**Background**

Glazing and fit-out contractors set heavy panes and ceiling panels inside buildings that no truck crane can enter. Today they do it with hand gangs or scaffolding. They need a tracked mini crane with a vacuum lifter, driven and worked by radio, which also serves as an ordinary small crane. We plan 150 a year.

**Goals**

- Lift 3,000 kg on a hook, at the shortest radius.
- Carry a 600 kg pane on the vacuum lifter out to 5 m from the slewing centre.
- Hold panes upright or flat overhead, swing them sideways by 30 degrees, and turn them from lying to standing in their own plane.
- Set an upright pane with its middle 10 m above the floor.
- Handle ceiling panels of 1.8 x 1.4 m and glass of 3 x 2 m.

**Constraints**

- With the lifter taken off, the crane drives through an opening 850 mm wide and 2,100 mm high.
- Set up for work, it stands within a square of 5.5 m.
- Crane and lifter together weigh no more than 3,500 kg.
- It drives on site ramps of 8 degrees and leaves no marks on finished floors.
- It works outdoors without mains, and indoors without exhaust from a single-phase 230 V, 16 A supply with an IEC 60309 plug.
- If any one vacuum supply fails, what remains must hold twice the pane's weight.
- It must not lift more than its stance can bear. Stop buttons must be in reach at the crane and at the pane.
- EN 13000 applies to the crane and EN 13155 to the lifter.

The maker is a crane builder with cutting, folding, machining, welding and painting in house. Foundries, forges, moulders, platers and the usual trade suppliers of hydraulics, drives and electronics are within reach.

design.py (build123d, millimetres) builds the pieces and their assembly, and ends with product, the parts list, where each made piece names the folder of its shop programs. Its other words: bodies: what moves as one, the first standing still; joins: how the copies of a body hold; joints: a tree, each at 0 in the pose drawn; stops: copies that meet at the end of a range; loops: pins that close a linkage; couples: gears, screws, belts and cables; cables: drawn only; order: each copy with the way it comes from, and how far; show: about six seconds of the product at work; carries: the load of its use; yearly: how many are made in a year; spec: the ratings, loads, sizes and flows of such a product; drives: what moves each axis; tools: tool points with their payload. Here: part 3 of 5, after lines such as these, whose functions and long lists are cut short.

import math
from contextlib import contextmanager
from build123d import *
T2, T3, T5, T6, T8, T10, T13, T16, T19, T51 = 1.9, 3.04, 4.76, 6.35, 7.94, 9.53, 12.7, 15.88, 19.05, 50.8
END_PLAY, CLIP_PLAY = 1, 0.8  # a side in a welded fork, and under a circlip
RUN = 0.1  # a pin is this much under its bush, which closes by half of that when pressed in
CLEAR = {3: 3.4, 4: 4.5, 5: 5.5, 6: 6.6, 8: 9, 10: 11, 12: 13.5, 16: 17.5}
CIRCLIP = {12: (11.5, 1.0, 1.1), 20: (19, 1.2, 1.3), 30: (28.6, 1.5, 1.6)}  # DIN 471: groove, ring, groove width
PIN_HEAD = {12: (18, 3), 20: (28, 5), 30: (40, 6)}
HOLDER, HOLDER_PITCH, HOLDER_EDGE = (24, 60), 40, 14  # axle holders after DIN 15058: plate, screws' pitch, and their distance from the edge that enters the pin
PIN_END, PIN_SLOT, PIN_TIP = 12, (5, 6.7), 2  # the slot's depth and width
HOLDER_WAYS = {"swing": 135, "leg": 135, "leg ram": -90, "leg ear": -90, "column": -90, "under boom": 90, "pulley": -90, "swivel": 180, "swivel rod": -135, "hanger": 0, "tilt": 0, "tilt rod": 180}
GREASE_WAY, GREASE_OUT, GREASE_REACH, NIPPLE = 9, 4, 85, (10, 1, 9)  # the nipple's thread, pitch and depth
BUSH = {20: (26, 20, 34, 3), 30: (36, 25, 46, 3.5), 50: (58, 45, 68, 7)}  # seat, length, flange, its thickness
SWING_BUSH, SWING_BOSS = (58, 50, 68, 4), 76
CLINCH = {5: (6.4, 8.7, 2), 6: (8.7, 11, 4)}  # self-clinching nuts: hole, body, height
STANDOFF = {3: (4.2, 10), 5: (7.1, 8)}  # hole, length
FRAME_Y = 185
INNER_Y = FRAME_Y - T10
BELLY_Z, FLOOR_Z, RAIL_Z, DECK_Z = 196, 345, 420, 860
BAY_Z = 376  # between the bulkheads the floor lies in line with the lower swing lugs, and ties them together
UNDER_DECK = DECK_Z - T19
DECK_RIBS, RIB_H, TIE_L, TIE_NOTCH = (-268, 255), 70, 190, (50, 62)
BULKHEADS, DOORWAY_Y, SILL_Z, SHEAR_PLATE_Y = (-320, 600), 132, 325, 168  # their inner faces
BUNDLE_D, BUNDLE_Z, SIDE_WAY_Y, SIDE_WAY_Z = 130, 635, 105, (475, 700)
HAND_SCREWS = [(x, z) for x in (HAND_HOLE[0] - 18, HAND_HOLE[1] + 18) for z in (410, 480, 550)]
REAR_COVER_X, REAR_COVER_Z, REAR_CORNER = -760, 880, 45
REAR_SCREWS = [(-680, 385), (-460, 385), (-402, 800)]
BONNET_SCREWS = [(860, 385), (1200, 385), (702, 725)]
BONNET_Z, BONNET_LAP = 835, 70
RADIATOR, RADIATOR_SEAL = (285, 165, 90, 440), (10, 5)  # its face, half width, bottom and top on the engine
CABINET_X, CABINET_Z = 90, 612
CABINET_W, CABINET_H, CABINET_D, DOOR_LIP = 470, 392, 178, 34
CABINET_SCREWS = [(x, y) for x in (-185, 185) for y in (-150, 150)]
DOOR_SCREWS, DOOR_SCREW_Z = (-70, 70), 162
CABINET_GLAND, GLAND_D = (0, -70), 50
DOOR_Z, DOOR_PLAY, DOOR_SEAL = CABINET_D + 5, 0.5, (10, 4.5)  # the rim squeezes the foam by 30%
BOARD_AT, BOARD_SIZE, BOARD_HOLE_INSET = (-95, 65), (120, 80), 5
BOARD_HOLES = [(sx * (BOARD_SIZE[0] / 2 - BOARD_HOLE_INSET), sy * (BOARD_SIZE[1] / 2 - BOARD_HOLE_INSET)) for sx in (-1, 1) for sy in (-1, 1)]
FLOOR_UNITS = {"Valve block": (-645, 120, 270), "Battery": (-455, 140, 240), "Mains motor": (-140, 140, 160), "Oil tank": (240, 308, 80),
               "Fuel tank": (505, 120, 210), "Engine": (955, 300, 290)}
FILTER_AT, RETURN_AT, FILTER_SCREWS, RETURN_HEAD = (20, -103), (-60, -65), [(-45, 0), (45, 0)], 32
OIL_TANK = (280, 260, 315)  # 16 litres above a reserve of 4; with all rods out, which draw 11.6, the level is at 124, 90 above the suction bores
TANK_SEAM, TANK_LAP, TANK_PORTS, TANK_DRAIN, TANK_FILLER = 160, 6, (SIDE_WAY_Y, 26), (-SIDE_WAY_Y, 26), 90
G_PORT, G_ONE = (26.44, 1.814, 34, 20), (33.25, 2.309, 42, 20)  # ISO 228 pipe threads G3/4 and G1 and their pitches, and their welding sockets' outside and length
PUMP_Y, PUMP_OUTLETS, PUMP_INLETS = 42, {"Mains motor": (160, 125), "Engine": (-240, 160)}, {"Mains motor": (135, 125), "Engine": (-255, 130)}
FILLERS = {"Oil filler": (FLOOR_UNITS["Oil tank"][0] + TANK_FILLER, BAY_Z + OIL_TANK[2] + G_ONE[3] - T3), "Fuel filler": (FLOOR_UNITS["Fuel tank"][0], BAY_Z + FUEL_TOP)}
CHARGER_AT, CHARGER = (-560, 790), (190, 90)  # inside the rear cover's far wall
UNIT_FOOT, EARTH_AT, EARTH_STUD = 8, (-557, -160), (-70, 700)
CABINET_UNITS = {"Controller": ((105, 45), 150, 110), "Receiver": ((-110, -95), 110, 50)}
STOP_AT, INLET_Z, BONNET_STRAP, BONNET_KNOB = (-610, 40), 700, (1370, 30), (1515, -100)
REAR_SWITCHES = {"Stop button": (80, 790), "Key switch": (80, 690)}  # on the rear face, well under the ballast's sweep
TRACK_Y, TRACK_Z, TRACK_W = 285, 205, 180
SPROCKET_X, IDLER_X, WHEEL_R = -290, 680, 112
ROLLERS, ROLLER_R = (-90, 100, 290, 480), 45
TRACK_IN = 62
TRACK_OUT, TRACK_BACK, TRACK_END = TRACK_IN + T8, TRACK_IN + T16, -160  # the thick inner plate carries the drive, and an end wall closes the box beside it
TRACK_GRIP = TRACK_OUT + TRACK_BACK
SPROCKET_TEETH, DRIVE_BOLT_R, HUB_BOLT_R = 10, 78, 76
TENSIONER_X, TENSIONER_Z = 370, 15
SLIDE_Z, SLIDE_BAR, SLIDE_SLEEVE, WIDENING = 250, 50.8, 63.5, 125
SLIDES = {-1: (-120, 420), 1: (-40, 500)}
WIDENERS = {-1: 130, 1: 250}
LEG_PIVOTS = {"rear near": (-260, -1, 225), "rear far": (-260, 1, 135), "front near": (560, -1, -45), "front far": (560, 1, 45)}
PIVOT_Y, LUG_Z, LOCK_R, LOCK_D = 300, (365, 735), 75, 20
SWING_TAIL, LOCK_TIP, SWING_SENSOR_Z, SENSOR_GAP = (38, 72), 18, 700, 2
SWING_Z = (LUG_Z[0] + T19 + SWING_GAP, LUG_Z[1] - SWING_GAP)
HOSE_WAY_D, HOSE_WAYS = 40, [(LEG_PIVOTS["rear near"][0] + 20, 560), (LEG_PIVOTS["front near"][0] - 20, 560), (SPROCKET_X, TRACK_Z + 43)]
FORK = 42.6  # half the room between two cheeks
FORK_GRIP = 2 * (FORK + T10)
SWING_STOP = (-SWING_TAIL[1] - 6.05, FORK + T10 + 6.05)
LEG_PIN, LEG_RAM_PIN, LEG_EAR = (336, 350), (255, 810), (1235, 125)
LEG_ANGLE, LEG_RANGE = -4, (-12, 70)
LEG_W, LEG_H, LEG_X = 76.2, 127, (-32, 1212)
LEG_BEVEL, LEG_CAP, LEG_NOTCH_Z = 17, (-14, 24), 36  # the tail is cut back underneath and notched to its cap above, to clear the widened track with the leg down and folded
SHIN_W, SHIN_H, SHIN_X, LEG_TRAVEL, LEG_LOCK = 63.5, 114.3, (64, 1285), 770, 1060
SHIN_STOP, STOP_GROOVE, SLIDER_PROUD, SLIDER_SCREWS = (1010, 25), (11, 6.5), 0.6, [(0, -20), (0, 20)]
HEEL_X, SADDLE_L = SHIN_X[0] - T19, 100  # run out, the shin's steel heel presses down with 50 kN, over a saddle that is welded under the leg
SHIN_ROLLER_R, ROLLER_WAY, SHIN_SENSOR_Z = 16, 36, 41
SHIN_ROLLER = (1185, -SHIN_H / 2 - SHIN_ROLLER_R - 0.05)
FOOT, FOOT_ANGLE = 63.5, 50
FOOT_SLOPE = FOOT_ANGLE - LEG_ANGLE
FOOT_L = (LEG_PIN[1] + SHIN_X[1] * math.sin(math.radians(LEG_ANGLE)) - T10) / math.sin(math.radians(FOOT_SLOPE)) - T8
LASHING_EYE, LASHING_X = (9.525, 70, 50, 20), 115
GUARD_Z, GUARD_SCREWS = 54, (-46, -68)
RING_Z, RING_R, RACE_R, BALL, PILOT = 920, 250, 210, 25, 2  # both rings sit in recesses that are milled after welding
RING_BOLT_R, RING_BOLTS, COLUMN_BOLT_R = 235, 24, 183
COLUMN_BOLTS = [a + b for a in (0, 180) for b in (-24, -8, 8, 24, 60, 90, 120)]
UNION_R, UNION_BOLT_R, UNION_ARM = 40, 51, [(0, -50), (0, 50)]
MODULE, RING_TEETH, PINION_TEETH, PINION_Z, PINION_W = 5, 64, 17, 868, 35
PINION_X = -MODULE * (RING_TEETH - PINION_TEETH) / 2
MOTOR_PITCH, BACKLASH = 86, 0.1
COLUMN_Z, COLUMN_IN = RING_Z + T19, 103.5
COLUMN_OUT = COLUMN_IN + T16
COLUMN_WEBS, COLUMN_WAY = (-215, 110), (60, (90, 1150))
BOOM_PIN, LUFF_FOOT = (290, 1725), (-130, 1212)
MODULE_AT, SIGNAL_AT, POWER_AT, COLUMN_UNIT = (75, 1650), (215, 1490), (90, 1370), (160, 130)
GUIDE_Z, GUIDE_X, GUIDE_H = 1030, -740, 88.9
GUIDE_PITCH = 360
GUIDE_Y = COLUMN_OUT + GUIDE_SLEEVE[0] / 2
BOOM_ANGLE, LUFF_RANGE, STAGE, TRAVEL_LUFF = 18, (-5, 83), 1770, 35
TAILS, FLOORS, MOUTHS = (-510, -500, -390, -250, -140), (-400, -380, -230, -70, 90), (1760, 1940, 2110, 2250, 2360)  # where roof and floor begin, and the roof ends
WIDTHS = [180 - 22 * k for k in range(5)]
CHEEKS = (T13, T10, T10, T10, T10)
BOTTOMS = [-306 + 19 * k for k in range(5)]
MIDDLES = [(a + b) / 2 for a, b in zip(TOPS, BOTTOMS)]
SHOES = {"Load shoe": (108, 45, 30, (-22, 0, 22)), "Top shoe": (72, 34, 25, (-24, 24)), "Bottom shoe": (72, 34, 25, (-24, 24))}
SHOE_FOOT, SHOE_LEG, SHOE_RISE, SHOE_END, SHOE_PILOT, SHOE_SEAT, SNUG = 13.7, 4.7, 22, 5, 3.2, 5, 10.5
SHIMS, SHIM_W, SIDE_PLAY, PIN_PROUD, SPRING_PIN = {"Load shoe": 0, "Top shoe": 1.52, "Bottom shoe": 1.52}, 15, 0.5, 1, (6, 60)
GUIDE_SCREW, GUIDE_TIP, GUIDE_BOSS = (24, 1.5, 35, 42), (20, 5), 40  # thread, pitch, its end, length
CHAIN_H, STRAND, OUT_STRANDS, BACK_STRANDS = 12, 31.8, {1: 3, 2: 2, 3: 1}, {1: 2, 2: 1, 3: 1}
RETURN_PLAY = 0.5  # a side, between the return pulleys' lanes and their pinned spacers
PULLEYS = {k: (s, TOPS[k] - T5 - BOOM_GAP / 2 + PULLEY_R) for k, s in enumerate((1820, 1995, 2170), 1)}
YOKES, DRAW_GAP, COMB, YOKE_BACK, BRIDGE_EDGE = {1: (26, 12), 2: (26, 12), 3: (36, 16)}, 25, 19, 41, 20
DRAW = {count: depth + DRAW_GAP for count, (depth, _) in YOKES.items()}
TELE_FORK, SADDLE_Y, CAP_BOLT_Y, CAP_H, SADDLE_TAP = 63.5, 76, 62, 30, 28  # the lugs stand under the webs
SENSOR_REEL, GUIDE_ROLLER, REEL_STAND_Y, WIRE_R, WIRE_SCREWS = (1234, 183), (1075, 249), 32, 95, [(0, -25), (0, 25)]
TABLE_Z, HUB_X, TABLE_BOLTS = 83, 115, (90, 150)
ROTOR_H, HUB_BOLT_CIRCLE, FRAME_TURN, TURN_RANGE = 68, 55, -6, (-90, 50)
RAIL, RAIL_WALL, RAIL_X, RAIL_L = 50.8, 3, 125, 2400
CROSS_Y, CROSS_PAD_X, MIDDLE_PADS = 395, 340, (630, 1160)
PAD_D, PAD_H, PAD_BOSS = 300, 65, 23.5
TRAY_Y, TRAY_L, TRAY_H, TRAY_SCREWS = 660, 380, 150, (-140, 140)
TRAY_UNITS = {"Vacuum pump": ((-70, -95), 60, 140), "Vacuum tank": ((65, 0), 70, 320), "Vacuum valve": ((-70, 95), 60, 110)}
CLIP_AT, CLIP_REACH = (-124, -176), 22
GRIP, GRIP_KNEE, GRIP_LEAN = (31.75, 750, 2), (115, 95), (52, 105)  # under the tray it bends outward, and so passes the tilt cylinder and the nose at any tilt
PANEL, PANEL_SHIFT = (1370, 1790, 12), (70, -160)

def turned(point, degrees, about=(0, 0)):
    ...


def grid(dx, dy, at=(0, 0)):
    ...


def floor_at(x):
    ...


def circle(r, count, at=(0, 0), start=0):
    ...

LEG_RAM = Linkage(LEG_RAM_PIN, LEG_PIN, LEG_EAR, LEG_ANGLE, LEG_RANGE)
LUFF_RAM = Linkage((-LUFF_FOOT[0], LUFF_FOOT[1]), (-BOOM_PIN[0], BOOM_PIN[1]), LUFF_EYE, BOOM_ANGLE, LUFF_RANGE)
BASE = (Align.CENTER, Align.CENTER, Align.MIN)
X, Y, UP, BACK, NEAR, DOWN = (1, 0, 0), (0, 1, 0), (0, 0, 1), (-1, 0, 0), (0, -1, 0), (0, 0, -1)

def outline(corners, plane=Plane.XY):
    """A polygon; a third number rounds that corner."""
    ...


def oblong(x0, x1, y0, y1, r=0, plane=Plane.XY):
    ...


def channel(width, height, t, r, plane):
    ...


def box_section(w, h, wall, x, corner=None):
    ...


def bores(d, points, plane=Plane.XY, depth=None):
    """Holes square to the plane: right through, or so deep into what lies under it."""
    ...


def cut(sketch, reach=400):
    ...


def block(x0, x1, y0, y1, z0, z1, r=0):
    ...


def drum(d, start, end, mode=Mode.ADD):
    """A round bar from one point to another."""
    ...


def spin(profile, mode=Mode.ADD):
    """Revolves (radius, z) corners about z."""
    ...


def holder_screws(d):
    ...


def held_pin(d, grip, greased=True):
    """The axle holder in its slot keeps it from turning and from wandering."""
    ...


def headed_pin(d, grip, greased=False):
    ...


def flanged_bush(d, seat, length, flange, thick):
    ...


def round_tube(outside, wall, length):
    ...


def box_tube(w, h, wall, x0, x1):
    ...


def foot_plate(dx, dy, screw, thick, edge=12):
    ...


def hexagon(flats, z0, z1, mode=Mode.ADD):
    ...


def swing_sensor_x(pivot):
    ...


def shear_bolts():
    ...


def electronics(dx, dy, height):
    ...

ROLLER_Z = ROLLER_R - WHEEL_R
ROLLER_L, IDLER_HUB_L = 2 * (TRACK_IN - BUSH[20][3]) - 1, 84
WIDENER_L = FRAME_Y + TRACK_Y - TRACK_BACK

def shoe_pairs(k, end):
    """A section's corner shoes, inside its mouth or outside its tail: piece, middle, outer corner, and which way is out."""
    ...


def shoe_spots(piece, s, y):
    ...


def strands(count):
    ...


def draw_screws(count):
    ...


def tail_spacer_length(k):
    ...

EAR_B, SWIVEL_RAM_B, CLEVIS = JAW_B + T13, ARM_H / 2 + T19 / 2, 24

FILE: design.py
def make_tilt_table():
    with BuildPart() as part:
        extrude(outline([(-25, -70, 15), (HUB_X - 70, -100, 30), (HUB_X + 70, -100, 30), (295, -62, 15), (295, 62, 15), (HUB_X + 70, 100, 30), (HUB_X - 70, 100, 30), (-25, 70, 15)]), T13)
        bores(CLEAR[10], grid(*TABLE_BOLTS, (HUB_X, 0)))
        bores(40, [(HUB_X, 0)])
    return part.part


def make_turn_housing():
    with BuildPart() as part:
        spin([(20, 0), (102, 0), (102, 50), (96, 56), (75.1, 56), (75.1, 24), (20, 24)])
        drum(60, (-110, -90, 30), (-110, 110, 30))  # worm
        extrude(oblong(-190, -50, -45, 58, 22, Plane.XZ.offset(-310)), 200)  # gear motor
        extrude(oblong(-193, -47, -48, 61, 25, Plane.XZ.offset(-280)), 6)  # its cover's rim and screws
        for x, z in grid(105, 68, (-120, 6.5)):
            drum(9, (x, 310, z), (x, 314, z))
        bores(10, grid(*TABLE_BOLTS), Plane.XY.offset(22), 22)
    return part.part


def make_turn_ring():
    with BuildPart() as part:
        spin([(20, 24.1), (75, 24.1), (75, ROTOR_H), (20, ROTOR_H)])
        bores(10, circle(HUB_BOLT_CIRCLE, 6), Plane.XY.offset(ROTOR_H), 22)
    return part.part


def make_hub_plate():
    with BuildPart() as part:
        extrude(oblong(-RAIL_X - 15, RAIL_X + 15, -170, 170, 25), T10)
        bores(CLEAR[10], circle(HUB_BOLT_CIRCLE, 6))
        bores(40, [(0, 0)])
    return part.part


def make_frame_rail():
    return box_tube(RAIL, RAIL, RAIL_WALL, -RAIL_L / 2, RAIL_L / 2)


def pad_tube(x0, x1, pad):
    with BuildPart() as part:
        extrude(box_section(RAIL, RAIL, RAIL_WALL, x0), x1 - x0)
        bores(CLEAR[16], [(pad, 0)])
        bores(PAD_BOSS + 0.5, [(pad, 0)], Plane.XY.offset(RAIL / 2), RAIL / 2)
    return part.part


def make_frame_rung():
    return pad_tube(RAIL / 2 - RAIL_X, RAIL_X - RAIL / 2, 0)


def make_cross_arm():
    return pad_tube(RAIL_X + RAIL / 2, CROSS_PAD_X + 35, CROSS_PAD_X)


def make_guide_handle():
    with BuildPart() as part:
        (outside, length, wall), (drop, bend) = GRIP, GRIP_KNEE
        with BuildLine(Plane.XZ):
            FilletPolyline((0, 0), (0, drop), turned((0, length), -GRIP_LEAN[0], (0, drop)), radius=bend)
        with BuildSketch():
            Circle(outside / 2)
            Circle(outside / 2 - wall, mode=Mode.SUBTRACT)
        sweep()
    return part.part


def make_handle_plug():
    with BuildPart() as part:
        r = GRIP[0] / 2 - GRIP[2] + 0.04
        spin([(0, -14), (r - 1, -14), (r, -12), (r, 0), (GRIP[0] / 2, 0), (GRIP[0] / 2, 5, 3), (0, 5)])
    return part.part


def make_suction_pad():
    with BuildPart() as part:
        r = PAD_D / 2
        spin([(0, -RAIL - 24), (8, -RAIL - 24), (8, RAIL_WALL - RAIL), (PAD_BOSS / 2, RAIL_WALL - RAIL), (PAD_BOSS / 2, 0.5), (20, 0.5), (20, 22), (55, 22), (60, 30), (r - 18, 34), (r - 8, 40), (r, PAD_H - 3), (r, PAD_H), (r - 10, PAD_H), (r - 24, PAD_H - 10), (0, PAD_H - 10)])
        drum(14, (0, 80, 12), (0, 80, 34))  # hose coupling
        block(5, 30, 77, 83, 16, 24)  # its cock shuts a pad that the pane does not cover
        drum(6, (0, 80, 12), (0, 80, PAD_H), Mode.SUBTRACT)
    return part.part


TRAY_W = 2 * (RAIL_X + T8 + T3) + RAIL
BEACON_Y, HEAD_STOP_Y, TRAY_FITTING_Z = 110, 5, 55
TRAY_NUTS = [p for at, dx, dy in TRAY_UNITS.values() for p in grid(dx, dy, at)] + [(CLIP_AT[0] - CLIP_REACH, CLIP_AT[1])]


def make_vacuum_tray():
    with BuildPart() as part:
        extrude(channel(TRAY_W, TRAY_H, T3, 4, Plane.XZ), TRAY_L / 2, both=True)
        bores(CLINCH[5][0], TRAY_NUTS)
        bores(CLEAR[6], [(y, TRAY_H - 15) for y in TRAY_SCREWS], Plane.YZ)
        bores(22.3, [(y, TRAY_FITTING_Z) for y in (BEACON_Y, HEAD_STOP_Y)], Plane.YZ.offset(-TRAY_W / 4), TRAY_W)
    return part.part


def make_tray_strip():
    with BuildPart() as part:
        extrude(oblong(TRAY_SCREWS[0] - 20, TRAY_SCREWS[1] + 20, -14, 14, 4), T8)
        bores(6, [(x, 0) for x in TRAY_SCREWS])
    return part.part


def make_cable_clamp():
    with BuildPart() as part:
        block(-CLIP_REACH - 7, 12, -7, 7, 0, 5)
        block(-12, 12, -7, 7, 5, 64)
        bores(14, [(0, 50)], Plane.XZ)
        bores(CLEAR[5], [(-CLIP_REACH, 0)])
    return part.part


def make_vacuum_pump():
    with BuildPart() as part:
        foot_plate(*TRAY_UNITS["Vacuum pump"][1:], 5, 5, 8)
        block(-20, 20, -55, 55, 4, 20)
        drum(62, (0, -60, 42), (0, 25, 42))
        block(-32, 32, 25, 60, 4, 95, 8)
    return part.part


def make_vacuum_tank():
    with BuildPart() as part:
        foot_plate(*TRAY_UNITS["Vacuum tank"][1:], 5, 5, 8)
        block(-25, 25, -120, 120, 4, 20)
        drum(96, (0, -148, 54), (0, 148, 54))
    return part.part


def make_vacuum_valve():
    return electronics(*TRAY_UNITS["Vacuum valve"][1:], 55)


def make_beacon():
    with BuildPart() as part:
        spin([(0, -16), (10, -16), (10, 0), (42, 0), (42, 14), (36, 50, 18), (0, 55)])
    return part.part


def make_panel():
    with BuildPart() as part:
        Box(*PANEL, align=BASE)
    return part.part


# ---- Pins, bushes and standard parts
# Diameter, grip, and whether it has a nipple. The swing pins, which turn by hand and without load, are greased when fitted, and end flush with their lugs, clear of the track
ORDINALS = ("Base", "First", "Second", "Third", "Fourth")
HELD_PINS = {"Swing pin": (50, LUG_Z[1] + T19 - LUG_Z[0] - PIN_TIP, False), "Fork pin": (30, FORK_GRIP, True), "Ear pin": (30, LEG_W + 2 * T10, True), "Swivel pin": (30, 2 * EAR_B, True),
             "Boom pin": (50, 2 * COLUMN_OUT, True), "Luff foot pin": (40, 2 * COLUMN_OUT, True), "Luff eye pin": (40, WIDTHS[0] + 2 * CHEEKS[0], True),
             "Tele foot pin": (40, 2 * (TELE_FORK + T13), True), "Tele eye pin": (40, WIDTHS[1] + 2 * CHEEKS[1], True),
             **{f"{ORDINALS[k]} pulley pin": (40, WIDTHS[k] + 2 * CHEEKS[k], False) for k in PULLEYS}}
FORKS = {"Roller axle": (20, TRACK_GRIP), "Shin roller pin": (12, LEG_W + 2 * T10), "Stand pin": (20, 2 * (REEL_STAND_Y + T6)), "Nose pin": (30, WIDTHS[4] + 2 * CHEEKS[4]), "Post pin": (30, 2 * CLEVIS)}
PINS = HELD_PINS | {piece: (d, width + CLIP_PLAY, piece == "Roller axle") for piece, (d, width) in FORKS.items()}


def make_swing_pin():
    return held_pin(*PINS["Swing pin"])


def make_fork_pin():
    return held_pin(*PINS["Fork pin"])


def make_ear_pin():
    return held_pin(*PINS["Ear pin"])


def make_boom_pin():
    return held_pin(*PINS["Boom pin"])


def make_luff_foot_pin():
    return held_pin(*PINS["Luff foot pin"])


def make_luff_eye_pin():
    return held_pin(*PINS["Luff eye pin"])


def make_tele_foot_pin():
    return held_pin(*PINS["Tele foot pin"])


def make_tele_eye_pin():
    return held_pin(*PINS["Tele eye pin"])


def make_swivel_pin():
    return held_pin(*PINS["Swivel pin"])


def make_first_pulley_pin():
    return held_pin(*PINS["First pulley pin"])


def make_second_pulley_pin():
    return held_pin(*PINS["Second pulley pin"])


def make_third_pulley_pin():
    return held_pin(*PINS["Third pulley pin"])


def make_roller_axle():
    return headed_pin(*PINS["Roller axle"])


def make_shin_roller_pin():
    return headed_pin(*PINS["Shin roller pin"])


def make_stand_pin():
    return headed_pin(*PINS["Stand pin"])


def make_nose_pin():
    return headed_pin(*PINS["Nose pin"])


def make_post_pin():
    return headed_pin(*PINS["Post pin"])


def return_pin_holes(k):
    return [way * ((BACK_STRANDS[k] * STRAND + tail_spacer_length(k)) / 2 + RETURN_PLAY) for way in (-1, 1)]


def return_pin_blank(k):
    r, z = (40 - RUN) / 2, WIDTHS[k] / 2 + PIN_PROUD
    with BuildPart() as part:
        spin([(0, -z), (r - 1, -z), (r, 1 - z), (r, z - 1), (r - 1, z), (0, z)])
    return part.part


def return_pin(k):
    with BuildPart() as part:
        add(return_pin_blank(k))
        bores(SPRING_PIN[0], [(0, z) for z in return_pin_holes(k)], Plane.YZ)
    return part.part


def make_spring_pin():
    return round_tube(SPRING_PIN[0], 1.2, SPRING_PIN[1])


def make_first_return_pin():
    return return_pin(1)


def make_second_return_pin():
    return return_pin(2)


def make_third_return_pin():
    return return_pin(3)


def make_axle_holder():
    with BuildPart() as part:
        extrude(oblong(0, HOLDER[0], -HOLDER[1] / 2, HOLDER[1] / 2, 3), T6)
        bores(CLEAR[8], [(HOLDER_EDGE, way * HOLDER_PITCH / 2) for way in (-1, 1)])
    return part.part


def make_grease_nipple():
    with BuildPart() as part:
        hexagon(11, 0, 4)
        spin([(0, -5.5), (NIPPLE[0] / 2, -5.5), (NIPPLE[0] / 2, 0), (2.3, 4), (2.3, 6), (3.2, 8), (2.2, 11), (0, 11)])
    return part.part


def make_bush_20():
    return flanged_bush(20, *BUSH[20])


def make_bush_30():
    return flanged_bush(30, *BUSH[30])


def make_bush_50():
    return flanged_bush(50, *BUSH[50])


def circlip(d):
    groove, thick, _ = CIRCLIP[d]
    with BuildPart() as part:
        Cylinder(d / 2 + 1.5 + d / 14, thick, align=BASE)
        bores(groove, [(0, 0)])
        cut(oblong(0, d, -d / 32, d / 32))
    return part.part


def socket_screw(d, length, button=False):
    head, key = {3: (5.5, 2.5), 5: (8.5, 4), 6: (10, 5), 8: (13, 6), 10: (16, 8), 12: (18, 10), 16: (24, 14)}[d]
    r, top = (0.875 * d, 0.55 * d) if button else (head / 2, d)
    crown = [(r, 0.15 * top), (0.75 * r, 0.7 * top), (0.42 * r, top)] if button else [(r, 0.9 * top), (0.88 * r, top)]
    with BuildPart() as part:
        spin([(0, -length), (d / 2 - 0.4, -length), (d / 2, 0.4 - length), (d / 2, 0), (r, 0), *crown, (0, top)])
        with BuildSketch(Plane.XY.offset(top)):
            RegularPolygon((0.62 * d if button else key) / 2, 6, major_radius=False)
        extrude(amount=-0.55 * top, mode=Mode.SUBTRACT)
    return part.part


def hex_nut(d, flats, height):
    with BuildPart() as part:
        with BuildSketch():
            RegularPolygon(flats / 2, 6, major_radius=False)
        extrude(amount=height)
        face, rim, slope = flats / 2 - 0.1, 0.6 * flats, height / 4
        spin([(0, 0), (face, 0), (rim, slope), (rim, height - slope), (face, height), (0, height)], Mode.INTERSECT)
        bores(d, [(0, 0)])
    return part.part


def make_lamp_nut():
    return hex_nut(20, 30, 10)

def make_guide_nut():
    return hex_nut(GUIDE_SCREW[0], 36, 12)


def make_main_draw_nut():
    return hex_nut(16, 24, 8)


def make_draw_nut():
    return hex_nut(12, 18, 10.8)


def hex_bolt(d, flats, head, length):
    with BuildPart() as part:
        add(hex_nut(d, flats, head))
        spin([(0, -length), (d / 2 - 0.6, -length), (d / 2, 0.6 - length), (d / 2, head), (0, head)])
    return part.part


def make_draw_bolt():
    return hex_bolt(12, 18, 7.5, 70)


def make_main_draw_bolt():
    return hex_bolt(16, 24, 10, 80)


def make_earth_nut():
    return hex_nut(5, 8, 4.7)


def make_earth_stud():
    with BuildPart() as part:
        Cylinder(2.5, 12, align=BASE)
    return part.part


def make_earth_washer():
    return round_tube(16, 3.8, 1.6)


def clinch_nut(d):
    with BuildPart() as part:
        hole, body, height = CLINCH[d]
        spin([(d / 2, -0.9), (hole / 2, -0.9), (hole / 2, 0), (body / 2, 0), (body / 2, height), (d / 2, height)])
    return part.part


def make_clinch_nut_m5():
    return clinch_nut(5)


def make_clinch_nut_m6():
    return clinch_nut(6)


def make_shoe_screw():
    with BuildPart() as part:
        spin([(0, -13), (0.4, -13), (2.1, -9.6), (2.1, 0), (4, 0), (4, 2), (2.6, 3.5), (0, 3.5)])
    return part.part


def grommet(hole, wall):
    with BuildPart() as part:
        r, lip = hole / 2, 3
        spin([(r - 3.5, -wall - lip), (r + 2, -wall - lip), (r + 2, -wall), (r, -wall), (r, 0), (r + 4, 0), (r + 4, lip), (r - 3.5, lip)])
    return part.part


def make_hose_grommet():
    return grommet(HOSE_WAY_D, T10)


def make_bundle_grommet():
    return grommet(BUNDLE_D, T10)


def make_cabinet_grommet():
    return grommet(GLAND_D, T3)


def make_column_grommet():
    return grommet(COLUMN_WAY[0], T16)


def make_swing_bush():
    return flanged_bush(50, *SWING_BUSH)


def make_pad_nut():
    with BuildPart() as part:
        with BuildSketch():
            RegularPolygon(12, 6, major_radius=False)
        extrude(amount=14.8)
        spin([(0, 14.8), (11.3, 14.8), (9.6, 19.6), (0, 19.6)])
        bores(16, [(0, 0)])
    return part.part


def standoff(d):
    hole, length = STANDOFF[d]
    return round_tube(hole, (hole - d) / 2, length)


def make_standoff():
    return standoff(3)


def make_unit_standoff():
    return standoff(5)


# ---- Where each copy lies, what it is joined to, and the order of assembly
PLACES, BODIES, STEPS = {}, {"chassis": []}, [[]]
JOINS, JOINTS, STOPS, LOOPS, COUPLES, DRIVES, CABLES = [], [], [], [], [], [], []


def upright(y, x=0, z=0):
    """For a plate that is drawn in x and z: it lies from y toward -y."""
    return Pos(x, y, z) * Rot(90, 0, 0)


def across(x, y=0, z=0):
    """For a plate that is drawn in y and z: it lies from x toward +x."""
    return Plane((x, y, z), Y, X).location


def facing(point, way, x=None):
    return Plane(point, x or (Y if abs(way[0]) > 0.9 else X), way).location


class Link:
    """One rigid body, and the frame in which its pieces are laid out."""

    def __init__(self, body, frame=Location()):
        self.body, self.frame = body, frame
        BODIES.setdefault(body, [])

    def moved(self, by):
        return Link(self.body, self.frame * by)

    def point(self, p):
        return [round(v, 4) for v in (self.frame * Pos(*p)).position]

    def way(self, v):
        return [round(c, 7) for c in (self.frame * Pos(*v)).position - self.frame.position]

    def step(self, names, way, travel=300, path=None, **words):
        move = words or ({"path": [self.way(p) for p in path]} if path else {"from": self.way(way), "travel": travel})
        STEPS[-1].append({"put": names, **move})

    def place(self, piece, at=Location(), **joins):
        PLACES.setdefault(piece, []).append(self.frame * at)
        name = f"{piece}-{len(PLACES[piece])}"
        BODIES[self.body].append(name)
        JOINS.extend([name, other, kind] for kind, others in joins.items() for other in ([others] if isinstance(others, str) else others))
        return name

    def put(self, piece, at=Location(), way=UP, travel=300, path=None, **joins):
        self.step([name := self.place(piece, at, **joins)], way, travel, path)
        return name

    def pair(self, piece, inner, thick, way=None, travel=300, at=(0, 0), **joins):
        """Two plates, one on each side."""
        return [self.put(piece, upright(y, *at), way or (0, side, 0), travel, **joins) for side, y in ((-1, -inner), (1, inner + thick))]

    def screws(self, size, at, points, travel=60, path=None):
        names = [self.place(size, at * Pos(*p)) for p in points]
        self.moved(at).step(names, UP, travel, path)
        return names

    def bushes(self, d, seat, middle, way, length):
        return [self.put(f"Bush {d}", facing(Vector(middle) + Vector(way) * s * length / 2, tuple(s * c for c in way)), tuple(s * c for c in way), 60, press=seat) for s in (-1, 1)]

    def pin(self, piece, head, way, toward=None):
        """A pin with its axle holder, which lies toward that side, or else with its circlip."""
        d, grip, greased = PINS[piece]
        seat = self.moved(facing(head, way, toward))
        name = seat.put(piece, travel=grip + 20)
        if piece in HELD_PINS:
            seat.put("Axle holder", Pos(d / 2 - PIN_SLOT[0] + 0.1, 0, 0), path=[(PIN_SLOT[0] + 1, 0, 0), (0, 0, 30)])
            seat.screws("Button screw M8x16", Pos(0, 0, T6), holder_screws(d), 30)
        else:
            seat.put(f"Circlip {d}", Pos(0, 0, -grip - 0.05 - CIRCLIP[d][1]), DOWN, 14, snap=name)
        if greased:
            seat.put("Grease nipple", Pos(0, 0, PIN_END if piece in HELD_PINS else PIN_HEAD[d][1]), travel=20)

    def cross_pin(self, piece, at, pivot=None, side=1):
        x, z = turned((1, 0), HOLDER_WAYS.get(pivot, 0))
        self.pin(piece, (at[0], side * (FORKS.get(piece) or PINS[piece])[1] / 2, at[1]), (0, side, 0), (x, 0, z))

    def unit(self, piece, at, pitches, screw="Screw M5x16"):
        """A box of electronics on its four screws."""
        seat = self.moved(at)
        seat.put(piece)
        seat.screws(screw, Pos(0, 0, 5), grid(*pitches))
        return seat

    def switch(self, piece, at, wall):
        self.moved(at).put(piece, travel=80)
        self.moved(at).put("Button nut", Pos(0, 0, -wall - 6), DOWN, 60)

    def joint(self, name, kind, at, axis, limits=None, frame=Location(), **words):
        JOINTS.append({"name": name, "type": kind, "on": self.body, "moves": name, "at": self.point(at), "axis": self.way(axis), **({"range": [round(v, 2) for v in limits]} if limits else {}), **words})
        return Link(name, self.frame * frame)

    def via(self, point, way):
        return [self.body, self.point(point), self.way(way)]

    @contextmanager
    def group(self, name, way, travel=300, path=None):
        STEPS.append([])
        yield
        steps = STEPS.pop()
        STEPS[-1].append({"group": name, "steps": steps})
        self.step(["@" + name], way, travel, path)


def drive(joint, by, rated, peak, speed):
    """Ratings hold at the shortest working lever arm. All count as braked: slew and tracks have a brake, valves hold the cylinders, and the head's worm locks itself"""
    DRIVES.append({"joint": joint, "by": by, "rated": rated, "peak": peak, "speed": speed, "brake": True})


def cylinder(name, base, lever, linkage, pieces, way, travel=300):
    """A cylinder in the x-z plane of base: it swings on its foot pin, and its eye is pinned to lever."""
    foot, tip = (linkage.foot[0], 0, linkage.foot[1]), (linkage.eye[0], 0, linkage.eye[1])
    tube = base.joint(f"{name} barrel", "hinge", foot, NEAR, linkage.swing, Pos(*foot) * Rot(0, -linkage.slope, 0))
    rod = tube.joint(f"{name} rod", "slide", (linkage.length / 2, 0, 0), X, linkage.travel, Pos(linkage.length, 0, 0))
    names = [tube.place(pieces[0]), rod.place(pieces[1])]
    base.step(names, way, travel)
    LOOPS.append({"between": [rod.body, lever.body], "at": base.point(tip), "axis": base.way(Y)})
    return tube, rod, names


# Chassis weldment
chassis = Link("chassis")
floor = chassis.put("Floor", Pos(0, 0, BAY_Z - T8))
sides = chassis.pair("Chassis side", INNER_Y, T10, weld=floor)
for x in SLIDES[-1] + SLIDES[1]:
    chassis.put("Slide sleeve", Pos(x, 0, SLIDE_Z) * Rot(0, 0, 90), Y, 450, weld=sides)
chassis.put("Belly plate", Pos(0, 0, BELLY_Z + 6), DOWN, 150, weld=sides)
bulkheads = [chassis.put("Bulkhead", across(x), UP, 550, weld=[floor, *sides]) for x in (BULKHEADS[0] - T16, BULKHEADS[1])]
for piece, bulkhead in zip(("Rear floor", "Engine floor"), bulkheads):
    chassis.put(piece, Pos(0, 0, FLOOR_Z - T8), UP, 550, weld=[bulkhead, *sides])
for x, side, _ in LEG_PIVOTS.values():
    for z in LUG_Z:
        inward = 1 if x < 0 else -1
        flipped = inward * side > 0
        chassis.put("Swing lug", facing((x, side * PIVOT_Y, z + T19 * flipped), DOWN if flipped else UP, (inward, 0, 0)), (0, side, 0), 200, weld=sides[side > 0])
for bulkhead, x, turn in zip(bulkheads, BULKHEADS, (0, 180)):
    chassis.put("Lug tie", Pos(x, 0, LUG_Z[1]) * Rot(0, 0, turn), weld=[bulkhead, *sides])
ribs = [chassis.put("Deck rib", across(x), weld=sides) for x in DECK_RIBS]
chassis.put("Deck", Pos(0, 0, UNDER_DECK), weld=sides + bulkheads + ribs)

for side in (-1, 1):
    for x, z in HOSE_WAYS:
        chassis.put("Hose grommet", facing((x, side * FRAME_Y, z), (0, side, 0)), (0, side, 0), 20, snap=sides[side > 0])

# Slew ring, with its pinion and braked gear motor under the deck
slew = chassis.joint("slew", "hinge", (0, 0, RING_Z), UP, (-180, 180))
pinion = chassis.joint("slew pinion", "hinge", (PINION_X, 0, PINION_Z), UP, frame=Pos(PINION_X, 0, 0) * Rot(0, 0, 180))
slew_motor = [chassis.place("Slew motor", Pos(PINION_X, 0, UNDER_DECK)), pinion.place("Slew shaft", Pos(0, 0, UNDER_DECK))]
chassis.step(slew_motor, None, path=[(0, 0, -180), (-900, 0, 0)])
chassis.screws("Screw M10x30", facing((PINION_X, 0, UNDER_DECK - 14), DOWN), grid(MOTOR_PITCH, MOTOR_PITCH), path=[(0, 0, 260), (-900, 0, 0)])
slew_pinion = pinion.put("Slew pinion", Pos(0, 0, PINION_Z))
pinion.put("Pinion washer", Pos(0, 0, PINION_Z + PINION_W))
pinion.screws("Button screw M10x20", Pos(0, 0, PINION_Z + PINION_W + T5), [(0, 0)])
slew_ring = [chassis.place("Slew outer ring", Pos(0, 0, DECK_Z)), slew.place("Slew inner ring", Pos(0, 0, DECK_Z))]
chassis.step(slew_ring, UP)
chassis.screws("Screw M12x55", Pos(0, 0, DECK_Z + 37), circle(RING_BOLT_R, RING_BOLTS), 90)
chassis.step([chassis.place("Union housing", Pos(0, 0, DECK_Z)), slew.place("Union spindle", Pos(0, 0, DECK_Z))], UP)
chassis.screws("Screw M8x25", Pos(0, 0, DECK_Z + 10), circle(UNION_BOLT_R, 4, start=45), 90)
COUPLES.append({"follows": "slew pinion", "drive": "slew", "ratio": RING_TEETH / PINION_TEETH, "between": [slew_pinion, slew_ring[1]]})
drive("slew", slew_motor, 3300, 4400, 6)

# Tracks: each frame slides on two bars in the chassis
tracks = {}
for side, name in ((-1, "near"), (1, "far")):
    out, inward, at = (0, side, 0), (0, -side, 0), WIDENERS[side]
    frame = tracks[side] = chassis.joint(f"{name} track width", "slide", (at, side * FRAME_Y, SLIDE_Z), out, (0, WIDENING), Pos(0, side * TRACK_Y, TRACK_Z))
    push = facing((at, -side * FRAME_Y, SLIDE_Z), UP, out)
    widener = [chassis.place("Widening barrel", push), Link(frame.body).place("Widening rod", push * Pos(WIDENER_L, 0, 0))]
    chassis.step(widener, inward, 450)
    chassis.screws("Screw M8x20", facing((at, -side * (FRAME_Y + 10), SLIDE_Z), inward), [(-40, 0), (40, 0)])
    drive(frame.body, widener, 15000, 19000, 30)
for side, name in ((-1, "near"), (1, "far")):
    out, inward, frame = (0, side, 0), (0, -side, 0), tracks[side]
    with frame.group(f"{name} track", out, 450):
        top = frame.put("Track top plate", Pos(0, 0, 74))
        walls = [frame.put(piece, across(x), DOWN, weld=top) for piece, x in (("Tensioner wall", TENSIONER_X), ("Track end wall", TRACK_END))]
        inner = frame.put("Track inner plate", upright(-side * TRACK_IN + T16 * (side < 0)), inward, weld=[top, *walls])
        frame.put("Track outer plate", upright(side * TRACK_IN + T8 * (side > 0)), out, weld=[top, *walls])
        fork = frame.moved(Pos(0, side * (TRACK_OUT - TRACK_BACK) / 2, 0))
        for x in SLIDES[side]:
            frame.put("Slide bar", facing((x, -side * TRACK_BACK, SLIDE_Z - TRACK_Z), UP, inward), inward, weld=inner)
        axis = facing((SPROCKET_X, 0, 0), inward)
        sprocket = frame.joint(f"{name} track", "hinge", (SPROCKET_X, 0, 0), Y, frame=axis)
        with frame.group(f"{name} travel drive", out, 200):
            motor = [frame.place("Travel motor", axis), sprocket.place("Travel hub")]
            frame.step(motor, UP)
            wheel = sprocket.put("Sprocket", Pos(0, 0, -T19 / 2), DOWN, 120)
            sprocket.screws("Screw M10x30", facing((0, 0, -T19 / 2), DOWN), circle(HUB_BOLT_R, 5))
        frame.screws("Screw M10x30", axis * Pos(0, 0, TRACK_BACK), circle(DRIVE_BOLT_R, 6))
        for k, x in enumerate(ROLLERS):
            roller = frame.joint(f"{name} roller {k + 1}", "hinge", (x, 0, ROLLER_Z), Y, frame=Pos(x, 0, ROLLER_Z))
            with frame.group(roller.body, DOWN, 150):
                roller.bushes(20, roller.put("Roller", upright(0)), (0, 0, 0), Y, ROLLER_L)
            fork.cross_pin("Roller axle", (x, ROLLER_Z), side=side)
        frame.put("Tensioner", way=X, travel=400)
        idler = frame.joint(f"{name} idler", "hinge", (IDLER_X, 0, 0), Y, frame=Pos(IDLER_X, 0, 0))
        with frame.group(idler.body, X, 250):
            hub = idler.put("Idler hub", upright(0))
            disc = idler.put("Idler", upright(T19 / 2), Y, 100, weld=hub)
            idler.bushes(20, hub, (0, 0, 0), Y, IDLER_HUB_L)
        fork.cross_pin("Roller axle", (IDLER_X, 0), side=side)
        frame.step([belt := frame.place("Rubber track", Pos((SPROCKET_X + IDLER_X) / 2, 0, 0))], None, in_place="wound")  # it is levered on while the tensioner is slack
    frame.screws("Screw M12x35", facing((WIDENERS[side], -side * TRACK_IN, SLIDE_Z - TRACK_Z), out), [(0, 0)], 200)
    COUPLES.append({"follows": idler.body, "drive": sprocket.body, "between": [disc, wheel], "belt": belt})
    drive(sprocket.body, motor, 700, 900, 280)


# Power unit, tanks and valves on the floor
def on_floor(piece, way, travel=0, screw_path=None, path=None):
    x, dx, dy = FLOOR_UNITS[piece]
    seat = chassis.moved(Pos(x, 0, floor_at(x)))
    seat.put(piece, Location(), way, travel, path)
    seat.screws("Screw M8x16", Pos(0, 0, UNIT_FOOT), grid(dx, dy), 30, screw_path)
    if piece in PUMP_OUTLETS:  # the running pump cannot drive the idle one backwards
        x, z = PUMP_OUTLETS[piece]
        seat.put("Check valve", facing((x, -PUMP_Y, z), NEAR), NEAR, 30)


def close_bulkhead(x, way, grommets):
    face = chassis.moved(facing((x + way * T16, 0, 0), (way, 0, 0), (0, way, 0)))
    with face.group("front shear plate" if way > 0 else "rear shear plate", UP, 700):
        plate = face.put("Shear plate")
        for piece, y, z in grommets:
            face.put(piece, Pos(y, z, T10), UP, 20, snap=plate)
    face.screws("Screw M12x25", Pos(0, 0, T10), shear_bolts(), 40)


tank = chassis.moved(Pos(FLOOR_UNITS["Oil tank"][0], 0, BAY_Z))
with tank.group("oil tank", X, 1200):
    shell = tank.put("Tank shell")
    tank.put("Tank baffle", upright(T3 / 2, 0, T3), weld=shell)
    roof = tank.moved(Pos(0, 0, OIL_TANK[2]))
    roof.put("Filter flange", Pos(*RETURN_AT), weld=(hood := roof.put("Tank hood", Rot(180, 0, 0), weld=shell)))
    back = tank.put("Tank back", across(-OIL_TANK[0] / 2), BACK, 50, weld=[shell, hood])
    front = tank.put("Tank front", across(OIL_TANK[0] / 2 - T3), X, 50, weld=[shell, hood])
    roof.put("Filler socket", Pos(TANK_FILLER, 0, -T3), UP, 40, weld=hood)
    ports = [tank.moved(facing((way * (OIL_TANK[0] / 2 - T3), *at), (way, 0, 0))) for way, at in ((-1, TANK_PORTS), (1, TANK_PORTS), (1, TANK_DRAIN))]
    for port, wall in zip(ports, (back, front, front)):
        port.put("Port socket", travel=40, weld=wall)
    for port, piece in zip(ports, ("Hose tail", "Hose tail", "Drain plug")):
        port.put(piece, Pos(0, 0, G_PORT[3]), travel=40)
    roof.put("Return filter", Pos(*RETURN_AT, T10), UP, 320)
    roof.screws("Button screw M6x16", Pos(*RETURN_AT, T10 + 8), FILTER_SCREWS)
for way in (-1, 1):
    tank.screws("Screw M8x12", Pos(0, 0, T3), [p for p in grid(*FLOOR_UNITS["Oil tank"][1:]) if p[0] * way > 0], path=[(0, 0, 120), (way * 900, 0, 0)])
chassis.put("Pressure filter", Pos(*FILTER_AT, BAY_Z), BACK, 900)
chassis.screws("Screw M8x16", Pos(*FILTER_AT, BAY_Z + 8), [(-42, 0), (42, 0)], path=[(0, 0, 120), (-900, 0, 0)])
on_floor("Mains motor", BACK, 900)
on_floor("Fuel tank", X, 900, [(0, 0, 60), (900, 0, 0)])
for piece, (x, z) in FILLERS.items():
    chassis.put(piece, Pos(x, 0, z))
close_bulkhead(BULKHEADS[0], -1, [("Bundle grommet", 0, BUNDLE_Z), *[("Hose grommet", side * SIDE_WAY_Y, SIDE_WAY_Z[1]) for side in (-1, 1)]])
close_bulkhead(BULKHEADS[1], 1, [("Hose grommet", side * SIDE_WAY_Y, z) for side in (-1, 1) for z in SIDE_WAY_Z])
on_floor("Engine", X, 700)
chassis.put("Earth washer", Pos(*EARTH_AT, FLOOR_Z), UP, 30)
chassis.screws("Screw M8x10", Pos(0, 0, FLOOR_Z + 1.6), [EARTH_AT])
on_floor("Valve block", UP, 600)
OVER_VALVES = [(0, 0, 230), (-450, 0, 0)]
on_floor("Battery", None, screw_path=OVER_VALVES, path=OVER_VALVES)
for side in (-1, 1):
    chassis.put("Hand hole cover", upright(side * FRAME_Y + T2 * (side > 0)), (0, side, 0), 30)
    chassis.screws("Button screw M6x10", facing((0, side * (FRAME_Y + T2), 0), (0, side, 0)), [(x, -side * z) for x, z in HAND_SCREWS], 20)

# Legs
legs = {}
for name, (x, side, angle) in LEG_PIVOTS.items():
    post, swing, lift, reach = chassis.moved(Pos(x, side * PIVOT_Y, 0) * Rot(0, 0, angle)), f"{name} swing", f"{name} lift", f"{name} extension"
    number, inward = len(legs) + 1, math.copysign(1, -x)
    chassis.put("Swing sensor", facing((swing_sensor_x(x), side * FRAME_Y, SWING_SENSOR_Z), (0, side, 0)), (0, side, 0), 30)
    bracket = post.joint(swing, "hinge", (0, 0, 550), UP, (-45, 45), after={f"{name} swing lock": 65, lift: 10}, holds_by=[f"Swing lock pin-{number}", f"Swing plate-{2 * number}"])
    with bracket.group(f"{name} bracket", X, 300):
        web = bracket.put("Bracket web", across(160))
        plates = [bracket.put("Swing plate", Pos(0, 0, z), way, 100, weld=web) for z, way in ((SWING_Z[0], DOWN), (SWING_Z[1] - T19, UP))]
        seats = [bracket.moved(facing((0, 0, z), way)) for z, way in zip(SWING_Z, (DOWN, UP))]
        bosses = [seat.put("Swing boss", Pos(0, 0, -(SWING_BUSH[1] + T19) / 2), Y, 100, weld=plate) for seat, plate in zip(seats, plates)]
        cheeks = bracket.pair("Bracket cheek", FORK, T10, weld=[web, *plates])
        for seat, plate, boss in zip(seats, plates, bosses):
            seat.put("Swing bush", travel=70, press=[plate, boss])
    on_lug = lambda a, b: (inward * a, -side * b, 0)
    lug = chassis.moved(Pos(x, side * PIVOT_Y, LUG_Z[1] + T19))
    lug.pin("Swing pin", (0, 0, 0), UP, on_lug(*turned((1, 0), HOLDER_WAYS["swing"])))
    stop, = lug.screws("Screw M12x35", Location(), [on_lug(*SWING_STOP)], 40)
    STOPS += [{"joint": swing, "at": 45 * inward * side, "between": [cheeks[inward * side > 0], stop]}, {"joint": swing, "at": -45 * inward * side, "between": [plates[1], stop]}]
    post.joint(f"{name} swing lock", "slide", (-LOCK_R, 0, LUG_Z[1]), UP, (0, 65), comes_out=True).put("Swing lock pin", Pos(-LOCK_R, 0, LUG_Z[1] + T19), UP, 200)
    leg = bracket.joint(lift, "hinge", (LEG_PIN[0], 0, LEG_PIN[1]), NEAR, LEG_RAM.range, Pos(LEG_PIN[0], 0, LEG_PIN[1]) * Rot(0, -LEG_ANGLE, 0))
    with leg.group(f"{name} leg", X, 200):
        tube = leg.put("Leg tube")
        seat = leg.put("Pin sleeve", upright(0), Y, 100, weld=tube)
        leg.pair("Leg ear", LEG_W / 2, T10, weld=[tube, leg.put("Leg bridge", Pos(LEG_X[1], 0, LEG_H / 2), weld=tube)])
        leg.put("Leg cap", across(LEG_CAP[0]), BACK, 50, weld=tube)
        leg.put("Leg saddle", Pos(HEEL_X + T19 / 2 + LEG_TRAVEL, 0, -LEG_H / 2 - T13), DOWN, 50, weld=tube)
        leg.put("Lashing eye", Pos(LASHING_X, 0, LEG_H / 2), UP, 50, weld=tube)
        leg.bushes(30, seat, (0, 0, 0), Y, LEG_W)
        leg.put("Shin sensor", facing((LEG_CAP[0], 0, SHIN_SENSOR_Z), BACK), BACK, 50)
    bracket.cross_pin("Fork pin", LEG_PIN, "leg")
    leg_tube, rod, by = cylinder(lift, bracket, leg, LEG_RAM, ("Leg barrel", "Leg rod"), UP, 200)
    bracket.cross_pin("Fork pin", LEG_RAM_PIN, "leg ram")
    leg.cross_pin("Ear pin", LEG_EAR, "leg ear")
    rod.put("Rod guard", travel=100)
    rod.screws("Button screw M8x12", Pos(0, 0, GUARD_Z + T3), [(x, 0) for x in GUARD_SCREWS])
    shin = leg.joint(reach, "slide", (LEG_LOCK, 0, 0), X, (0, LEG_TRAVEL), after={f"{name} extension lock": 95, lift: 10}, holds_by=[f"Leg lock pin-{number}", f"Shin tube-{number}"])
    with shin.group(f"{name} foot", X, 1250):
        knee = shin.moved(Pos(SHIN_X[1], 0, 0) * Rot(0, FOOT_ANGLE, 0))
        shin.put("Shin heel", across(HEEL_X), BACK, 50, weld=(tube := shin.put("Shin tube")))
        cap = knee.put("Knee plate", across(0), X, 100, weld=tube)
        strut = knee.put("Foot tube", Pos(T8, 0, 0), X, 100, weld=cap)
        knee.moved(Pos(T8 + FOOT_L, 0, 0) * Rot(0, -FOOT_SLOPE, 0)).put("Sole", Pos(0, 0, -T10), DOWN, 50, weld=strut)
        knee.put("Foot handle", Pos(85, 0, FOOT / 2), UP, 80, weld=strut)
        knee.put("Foot handle", Pos(40, 0, -FOOT / 2) * Rot(180, 0, 0), DOWN, 20, weld=strut)
        shin.put("Shin slider", across(HEEL_X - T10), BACK, 50)
        shin.screws("Button screw M6x20", facing((HEEL_X - T10, 0, 0), BACK), SLIDER_SCREWS)
    leg.screws("Button screw M10x12", upright(-LEG_W / 2), [SHIN_STOP], 30)
    leg.joint(f"{name} shin roller", "hinge", (SHIN_ROLLER[0], 0, SHIN_ROLLER[1]), Y).put("Shin roller", upright(0, *SHIN_ROLLER), DOWN, 60)
    leg.cross_pin("Shin roller pin", SHIN_ROLLER)
    leg.joint(f"{name} extension lock", "slide", (LEG_LOCK, 0, 0), Y, (0, 95), comes_out=True).put("Leg lock pin", facing((LEG_LOCK, LEG_W / 2, 0), Y), Y, 110)
    drive(lift, by, 43000, 54000, 6)  # with the foot down; folding it up takes its own weight only
    legs[name] = bracket, leg, leg_tube

# The near cabinet holds the controls; the far one is a toolbox
for side in (-1, 1):
    cabinet = chassis.moved(facing((CABINET_X, side * FRAME_Y, CABINET_Z), (0, side, 0), (-side, 0, 0)))
    with cabinet.group("control cabinet" if side < 0 else "toolbox", UP):
        case = cabinet.put("Cabinet")
        for way, y in ((-1, T3 - CABINET_H / 2), (1, CABINET_H / 2)):
            cabinet.put("Cabinet end", upright(y), (0, way, 0), 50, weld=case)
        for way in (-1, 1):
            wall = cabinet.moved(facing((way * (CABINET_W / 2 - T3), 0, DOOR_SCREW_Z), (-way, 0, 0)))
            wall.step([wall.place("Clinch nut M6", Pos(y, 0, 0), press=case) for y in DOOR_SCREWS], UP, 20)
        if side < 0:
            cabinet.put("Cabinet grommet", Pos(*CABINET_GLAND, T3), UP, 30, snap=case)
            controls, board = cabinet, cabinet.moved(Pos(*BOARD_AT, 10))
            board.step([board.place("Standoff", Pos(*p, -10), press=case) for p in BOARD_HOLES], DOWN, 30)
            board.put("Relay board")
            board.screws("Screw M3x6", Pos(0, 0, 1.6), BOARD_HOLES)
            for piece, (at, dx, dy) in CABINET_UNITS.items():
                cabinet.step([cabinet.place("Unit standoff", Pos(*p, 0), press=case) for p in grid(dx, dy, at)], DOWN, 30)
                cabinet.put(piece, Pos(*at, STANDOFF[5][1]))
                cabinet.screws("Screw M5x12", Pos(*at, STANDOFF[5][1] + 5), grid(dx, dy))
    cabinet.screws("Screw M8x12", Pos(0, 0, T3), CABINET_SCREWS, 200)
    door = cabinet.moved(Pos(0, 0, DOOR_Z) * Rot(180, 0, 0))
    with door.group("cabinet door" if side < 0 else "toolbox door", DOWN, 100):
        door.put("Door seal", glue=door.put("Cabinet door"))
    for way in (-1, 1):
        cabinet.screws("Button screw M6x10", facing((way * (CABINET_W / 2 + DOOR_PLAY + T2), 0, DOOR_SCREW_Z), (way, 0, 0)), [(y, 0) for y in DOOR_SCREWS], 20)

# Covers
with chassis.group("rear cover", BACK, 450):
    cover = chassis.put("Rear cover")
    chassis.put("Rear lid", Pos(0, 0, REAR_COVER_Z - T2), weld=cover)
    chassis.switch("Stop button", Pos(*STOP_AT, REAR_COVER_Z), T2)
    for piece, at in REAR_SWITCHES.items():
        chassis.switch(piece, facing((REAR_COVER_X, *at), BACK), T2)
    earth = chassis.moved(facing((REAR_COVER_X, *EARTH_STUD), X))
    earth.put("Earth stud", way=DOWN, travel=20, press=cover)
    earth.put("Earth nut", Pos(0, 0, T2 + 0.1), UP, 20)
    inlet = facing((REAR_COVER_X + T2, 0, INLET_Z), BACK)
    chassis.put("Mains inlet", inlet, X, 60)
    chassis.screws("Screw M5x10", inlet * Pos(0, 0, T2), grid(56, 56))
    wall = chassis.moved(facing((CHARGER_AT[0], FRAME_Y + T2, CHARGER_AT[1]), NEAR))
    wall.step([wall.place("Unit standoff", Pos(*p, 0), press=cover) for p in grid(*CHARGER)], DOWN, 30)
    charger = wall.moved(Pos(0, 0, STANDOFF[5][1]))
    charger.put("Mains charger", path=[(0, 0, 10), (0, -600, 0)])
    charger.screws("Screw M5x12", Pos(0, 0, 5), grid(*CHARGER), 30)
with chassis.group("bonnet", UP, 600):
    front = chassis.put("Bonnet front")
    panels = chassis.pair("Bonnet side", FRAME_Y, T2, weld=front)
    core = FLOOR_UNITS["Engine"][0] + RADIATOR[0]
    baffle = chassis.put("Radiator baffle", across(core + RADIATOR_SEAL[1]), BACK, 600, weld=panels)
    with chassis.group("bonnet lid", UP):
        lid = chassis.put("Bonnet lid", weld=panels)
        chassis.put("Clinch nut M6", facing((*BONNET_KNOB, BONNET_Z - T2), DOWN), DOWN, 100, press=lid)
    chassis.put("Bonnet strap", weld=lid)
    chassis.put("Bonnet knob", Pos(*BONNET_KNOB, BONNET_Z), UP, 20)
    chassis.put("Radiator seal", across(core), BACK, 600, glue=baffle)
for side in (-1, 1):
    chassis.screws("Button screw M8x12", facing((0, side * (FRAME_Y + T2), 0), (0, side, 0)), [(x, -side * z) for x, z in REAR_SCREWS + BONNET_SCREWS], 25)

# Column
with slew.group("column", UP):
    plinth = slew.put("Column base", Pos(0, 0, RING_Z))
    webs = [slew.put("Column web", across(x), weld=plinth) for x in COLUMN_WEBS]
    cheeks = slew.pair("Column cheek", COLUMN_IN, T16, weld=[plinth, *webs])
    for side, cheek in zip((-1, 1), cheeks):
        for way in (-1, 1):
            slew.put("Guide sleeve", Pos(way * GUIDE_PITCH / 2, side * GUIDE_Y, GUIDE_Z), (0, side, 0), weld=cheek)
    shelf = slew.moved(Pos(SIGNAL_AT[0], -COLUMN_OUT, SIGNAL_AT[1]))
    shelf.put("Signal shelf", way=NEAR, weld=cheeks[0])
    slew.put("Column grommet", facing((COLUMN_WAY[1][0], -COLUMN_OUT, COLUMN_WAY[1][1]), NEAR), NEAR, 30, snap=cheeks[0])
slew.screws("Screw M16x50", Pos(0, 0, COLUMN_Z), [turned((COLUMN_BOLT_R, 0), a) for a in COLUMN_BOLTS])
slew.screws("Screw M8x30", Pos(0, 0, COLUMN_Z), UNION_ARM)

# Boom: the sections are welded, nested from the front, and then get their slide shoes and pulleys
plane = slew.moved(Rot(0, 0, 180))
boom = plane.joint("luff", "hinge", (-BOOM_PIN[0], 0, BOOM_PIN[1]), NEAR, LUFF_RAM.range, Pos(-BOOM_PIN[0], 0, BOOM_PIN[1]) * Rot(0, -BOOM_ANGLE, 0))
sections = [boom]
for k in range(1, 5):
    sections.append(sections[-1].joint(f"telescope {k}", "slide", (MOUTHS[k - 1], 0, MIDDLES[k]), X, (0, STAGE)))


def fit_shoes(k, end, aside=None):
    link = sections[k]
    for piece, s, y, h, out in shoe_pairs(k, end):
        (length, _, row, _), inward, shim = SHOES[piece], piece == "Load shoe" and end == "tail", SHIMS[piece]
        back = h - out * shim * (end == "mouth")
        shoes = [(piece, Plane((s - side * out * length / 2, side * y, back), (0, -side, 0), (side * out, 0, 0)).location) for side in (-1, 1)]
        middle = h - out * (shim / 2 if end == "mouth" else SHOE_FOOT - shim / 2)
        shims = [("Shoe shim", Pos(s, side * (y - row), middle - shim / 2) * Rot(0, 0, 90 + 90 * side)) for side in (-1, 1)]
        for pair in [shims] * (shim > 0) + [shoes]:
            link.step([link.place(*copy) for copy in pair], (0, 0, out), 60, [(length + 2 * SHOE_END, 0, 0), (0, 0, out * 150)] if aside else None)
            if aside:
                STEPS[-1][-1]["aside"] = aside
        screw, under = {"Top shoe": ("Shoe screw", -T5), "Bottom shoe": ("Button screw M5x10", SHOE_FOOT - SHOE_SEAT), "Load shoe": ("Button screw M10x12", SHOE_FOOT + T5 if inward else -T5)}[piece]
        link.screws(screw, facing((0, 0, h - out * under), (0, 0, -out if inward else out)), shoe_spots(piece, s, y), 30)


def drawn_out(k):
    """Section k and all that it carries, drawn out a little while something is fitted."""
    return {name: boom.way((160, 0, 0)) for body, names in BODIES.items() if body.startswith(("telescope", "return", "chain")) and int(body[-1]) >= k for name in names}


def fit_pulleys(k, at, count, spacer, outward):
    """One pulley for each strand, between two spacers."""
    link, name = sections[k], "chain pulley" if outward else "return pulley"
    for lane, y in enumerate(strands(count), 1):
        wheel = link.joint(f"{name} {lane} of {k}", "hinge", (at[0], y, at[1]), Y, frame=upright(y, *at))
        with link.group(wheel.body, UP if outward else DOWN, 150):
            wheel.put("Pulley bush", travel=50, press=wheel.put("Chain pulley"))
    face = count * STRAND / 2 + (0 if outward else RETURN_PLAY)
    spacers = [link.put(spacer, facing((at[0], side * face, at[1]), (0, side, 0), UP), path=[(0, 0, 200)] if outward else [(0, 0, 68), (0, -20 * side, 0), (-400, 0, 0)]) for side in (-1, 1)]
    if outward:
        link.cross_pin(f"{ORDINALS[k]} pulley pin", at, "pulley")
        return
    pin = link.put(f"{ORDINALS[k]} return pin", facing((at[0], 0, at[1]), Y, UP), Y, WIDTHS[k] + 20)
    for y, sleeve_copy in zip(return_pin_holes(k), spacers):
        link.put("Spring pin", Pos(at[0], y, BOTTOMS[k] + 0.5), DOWN, 70, press=[pin, sleeve_copy])


def fit_tensioner(link, name, face, h, way, count, aside=None):
    """Two bolts of grade 10.9 draw the chains' end toward the face of a bridge or wall, and two nuts lock them."""
    yoke, (depth, bolt) = link.moved(facing((face + way * DRAW[count], 0, h), (way, 0, 0))), YOKES[count]
    spots, kind = [(y, 0) for y in draw_screws(count)], "Main draw" if bolt > 12 else "Draw"
    with yoke.group(name, UP, path=[(0, 0, 22), (0, 150, 0)]):
        link.put(f"{('Single', 'Twin', 'Triple')[count - 1]} tensioner", Pos(face + way * DRAW[count], 0, h) * Rot(0, 0, 90 - 90 * way))
        yoke.screws(f"{kind} bolt", Location(), spots, 90)
        yoke.screws(f"{kind} nut", facing((0, 0, -depth), DOWN), spots)
    if aside:
        STEPS[-1][-1]["aside"] = aside
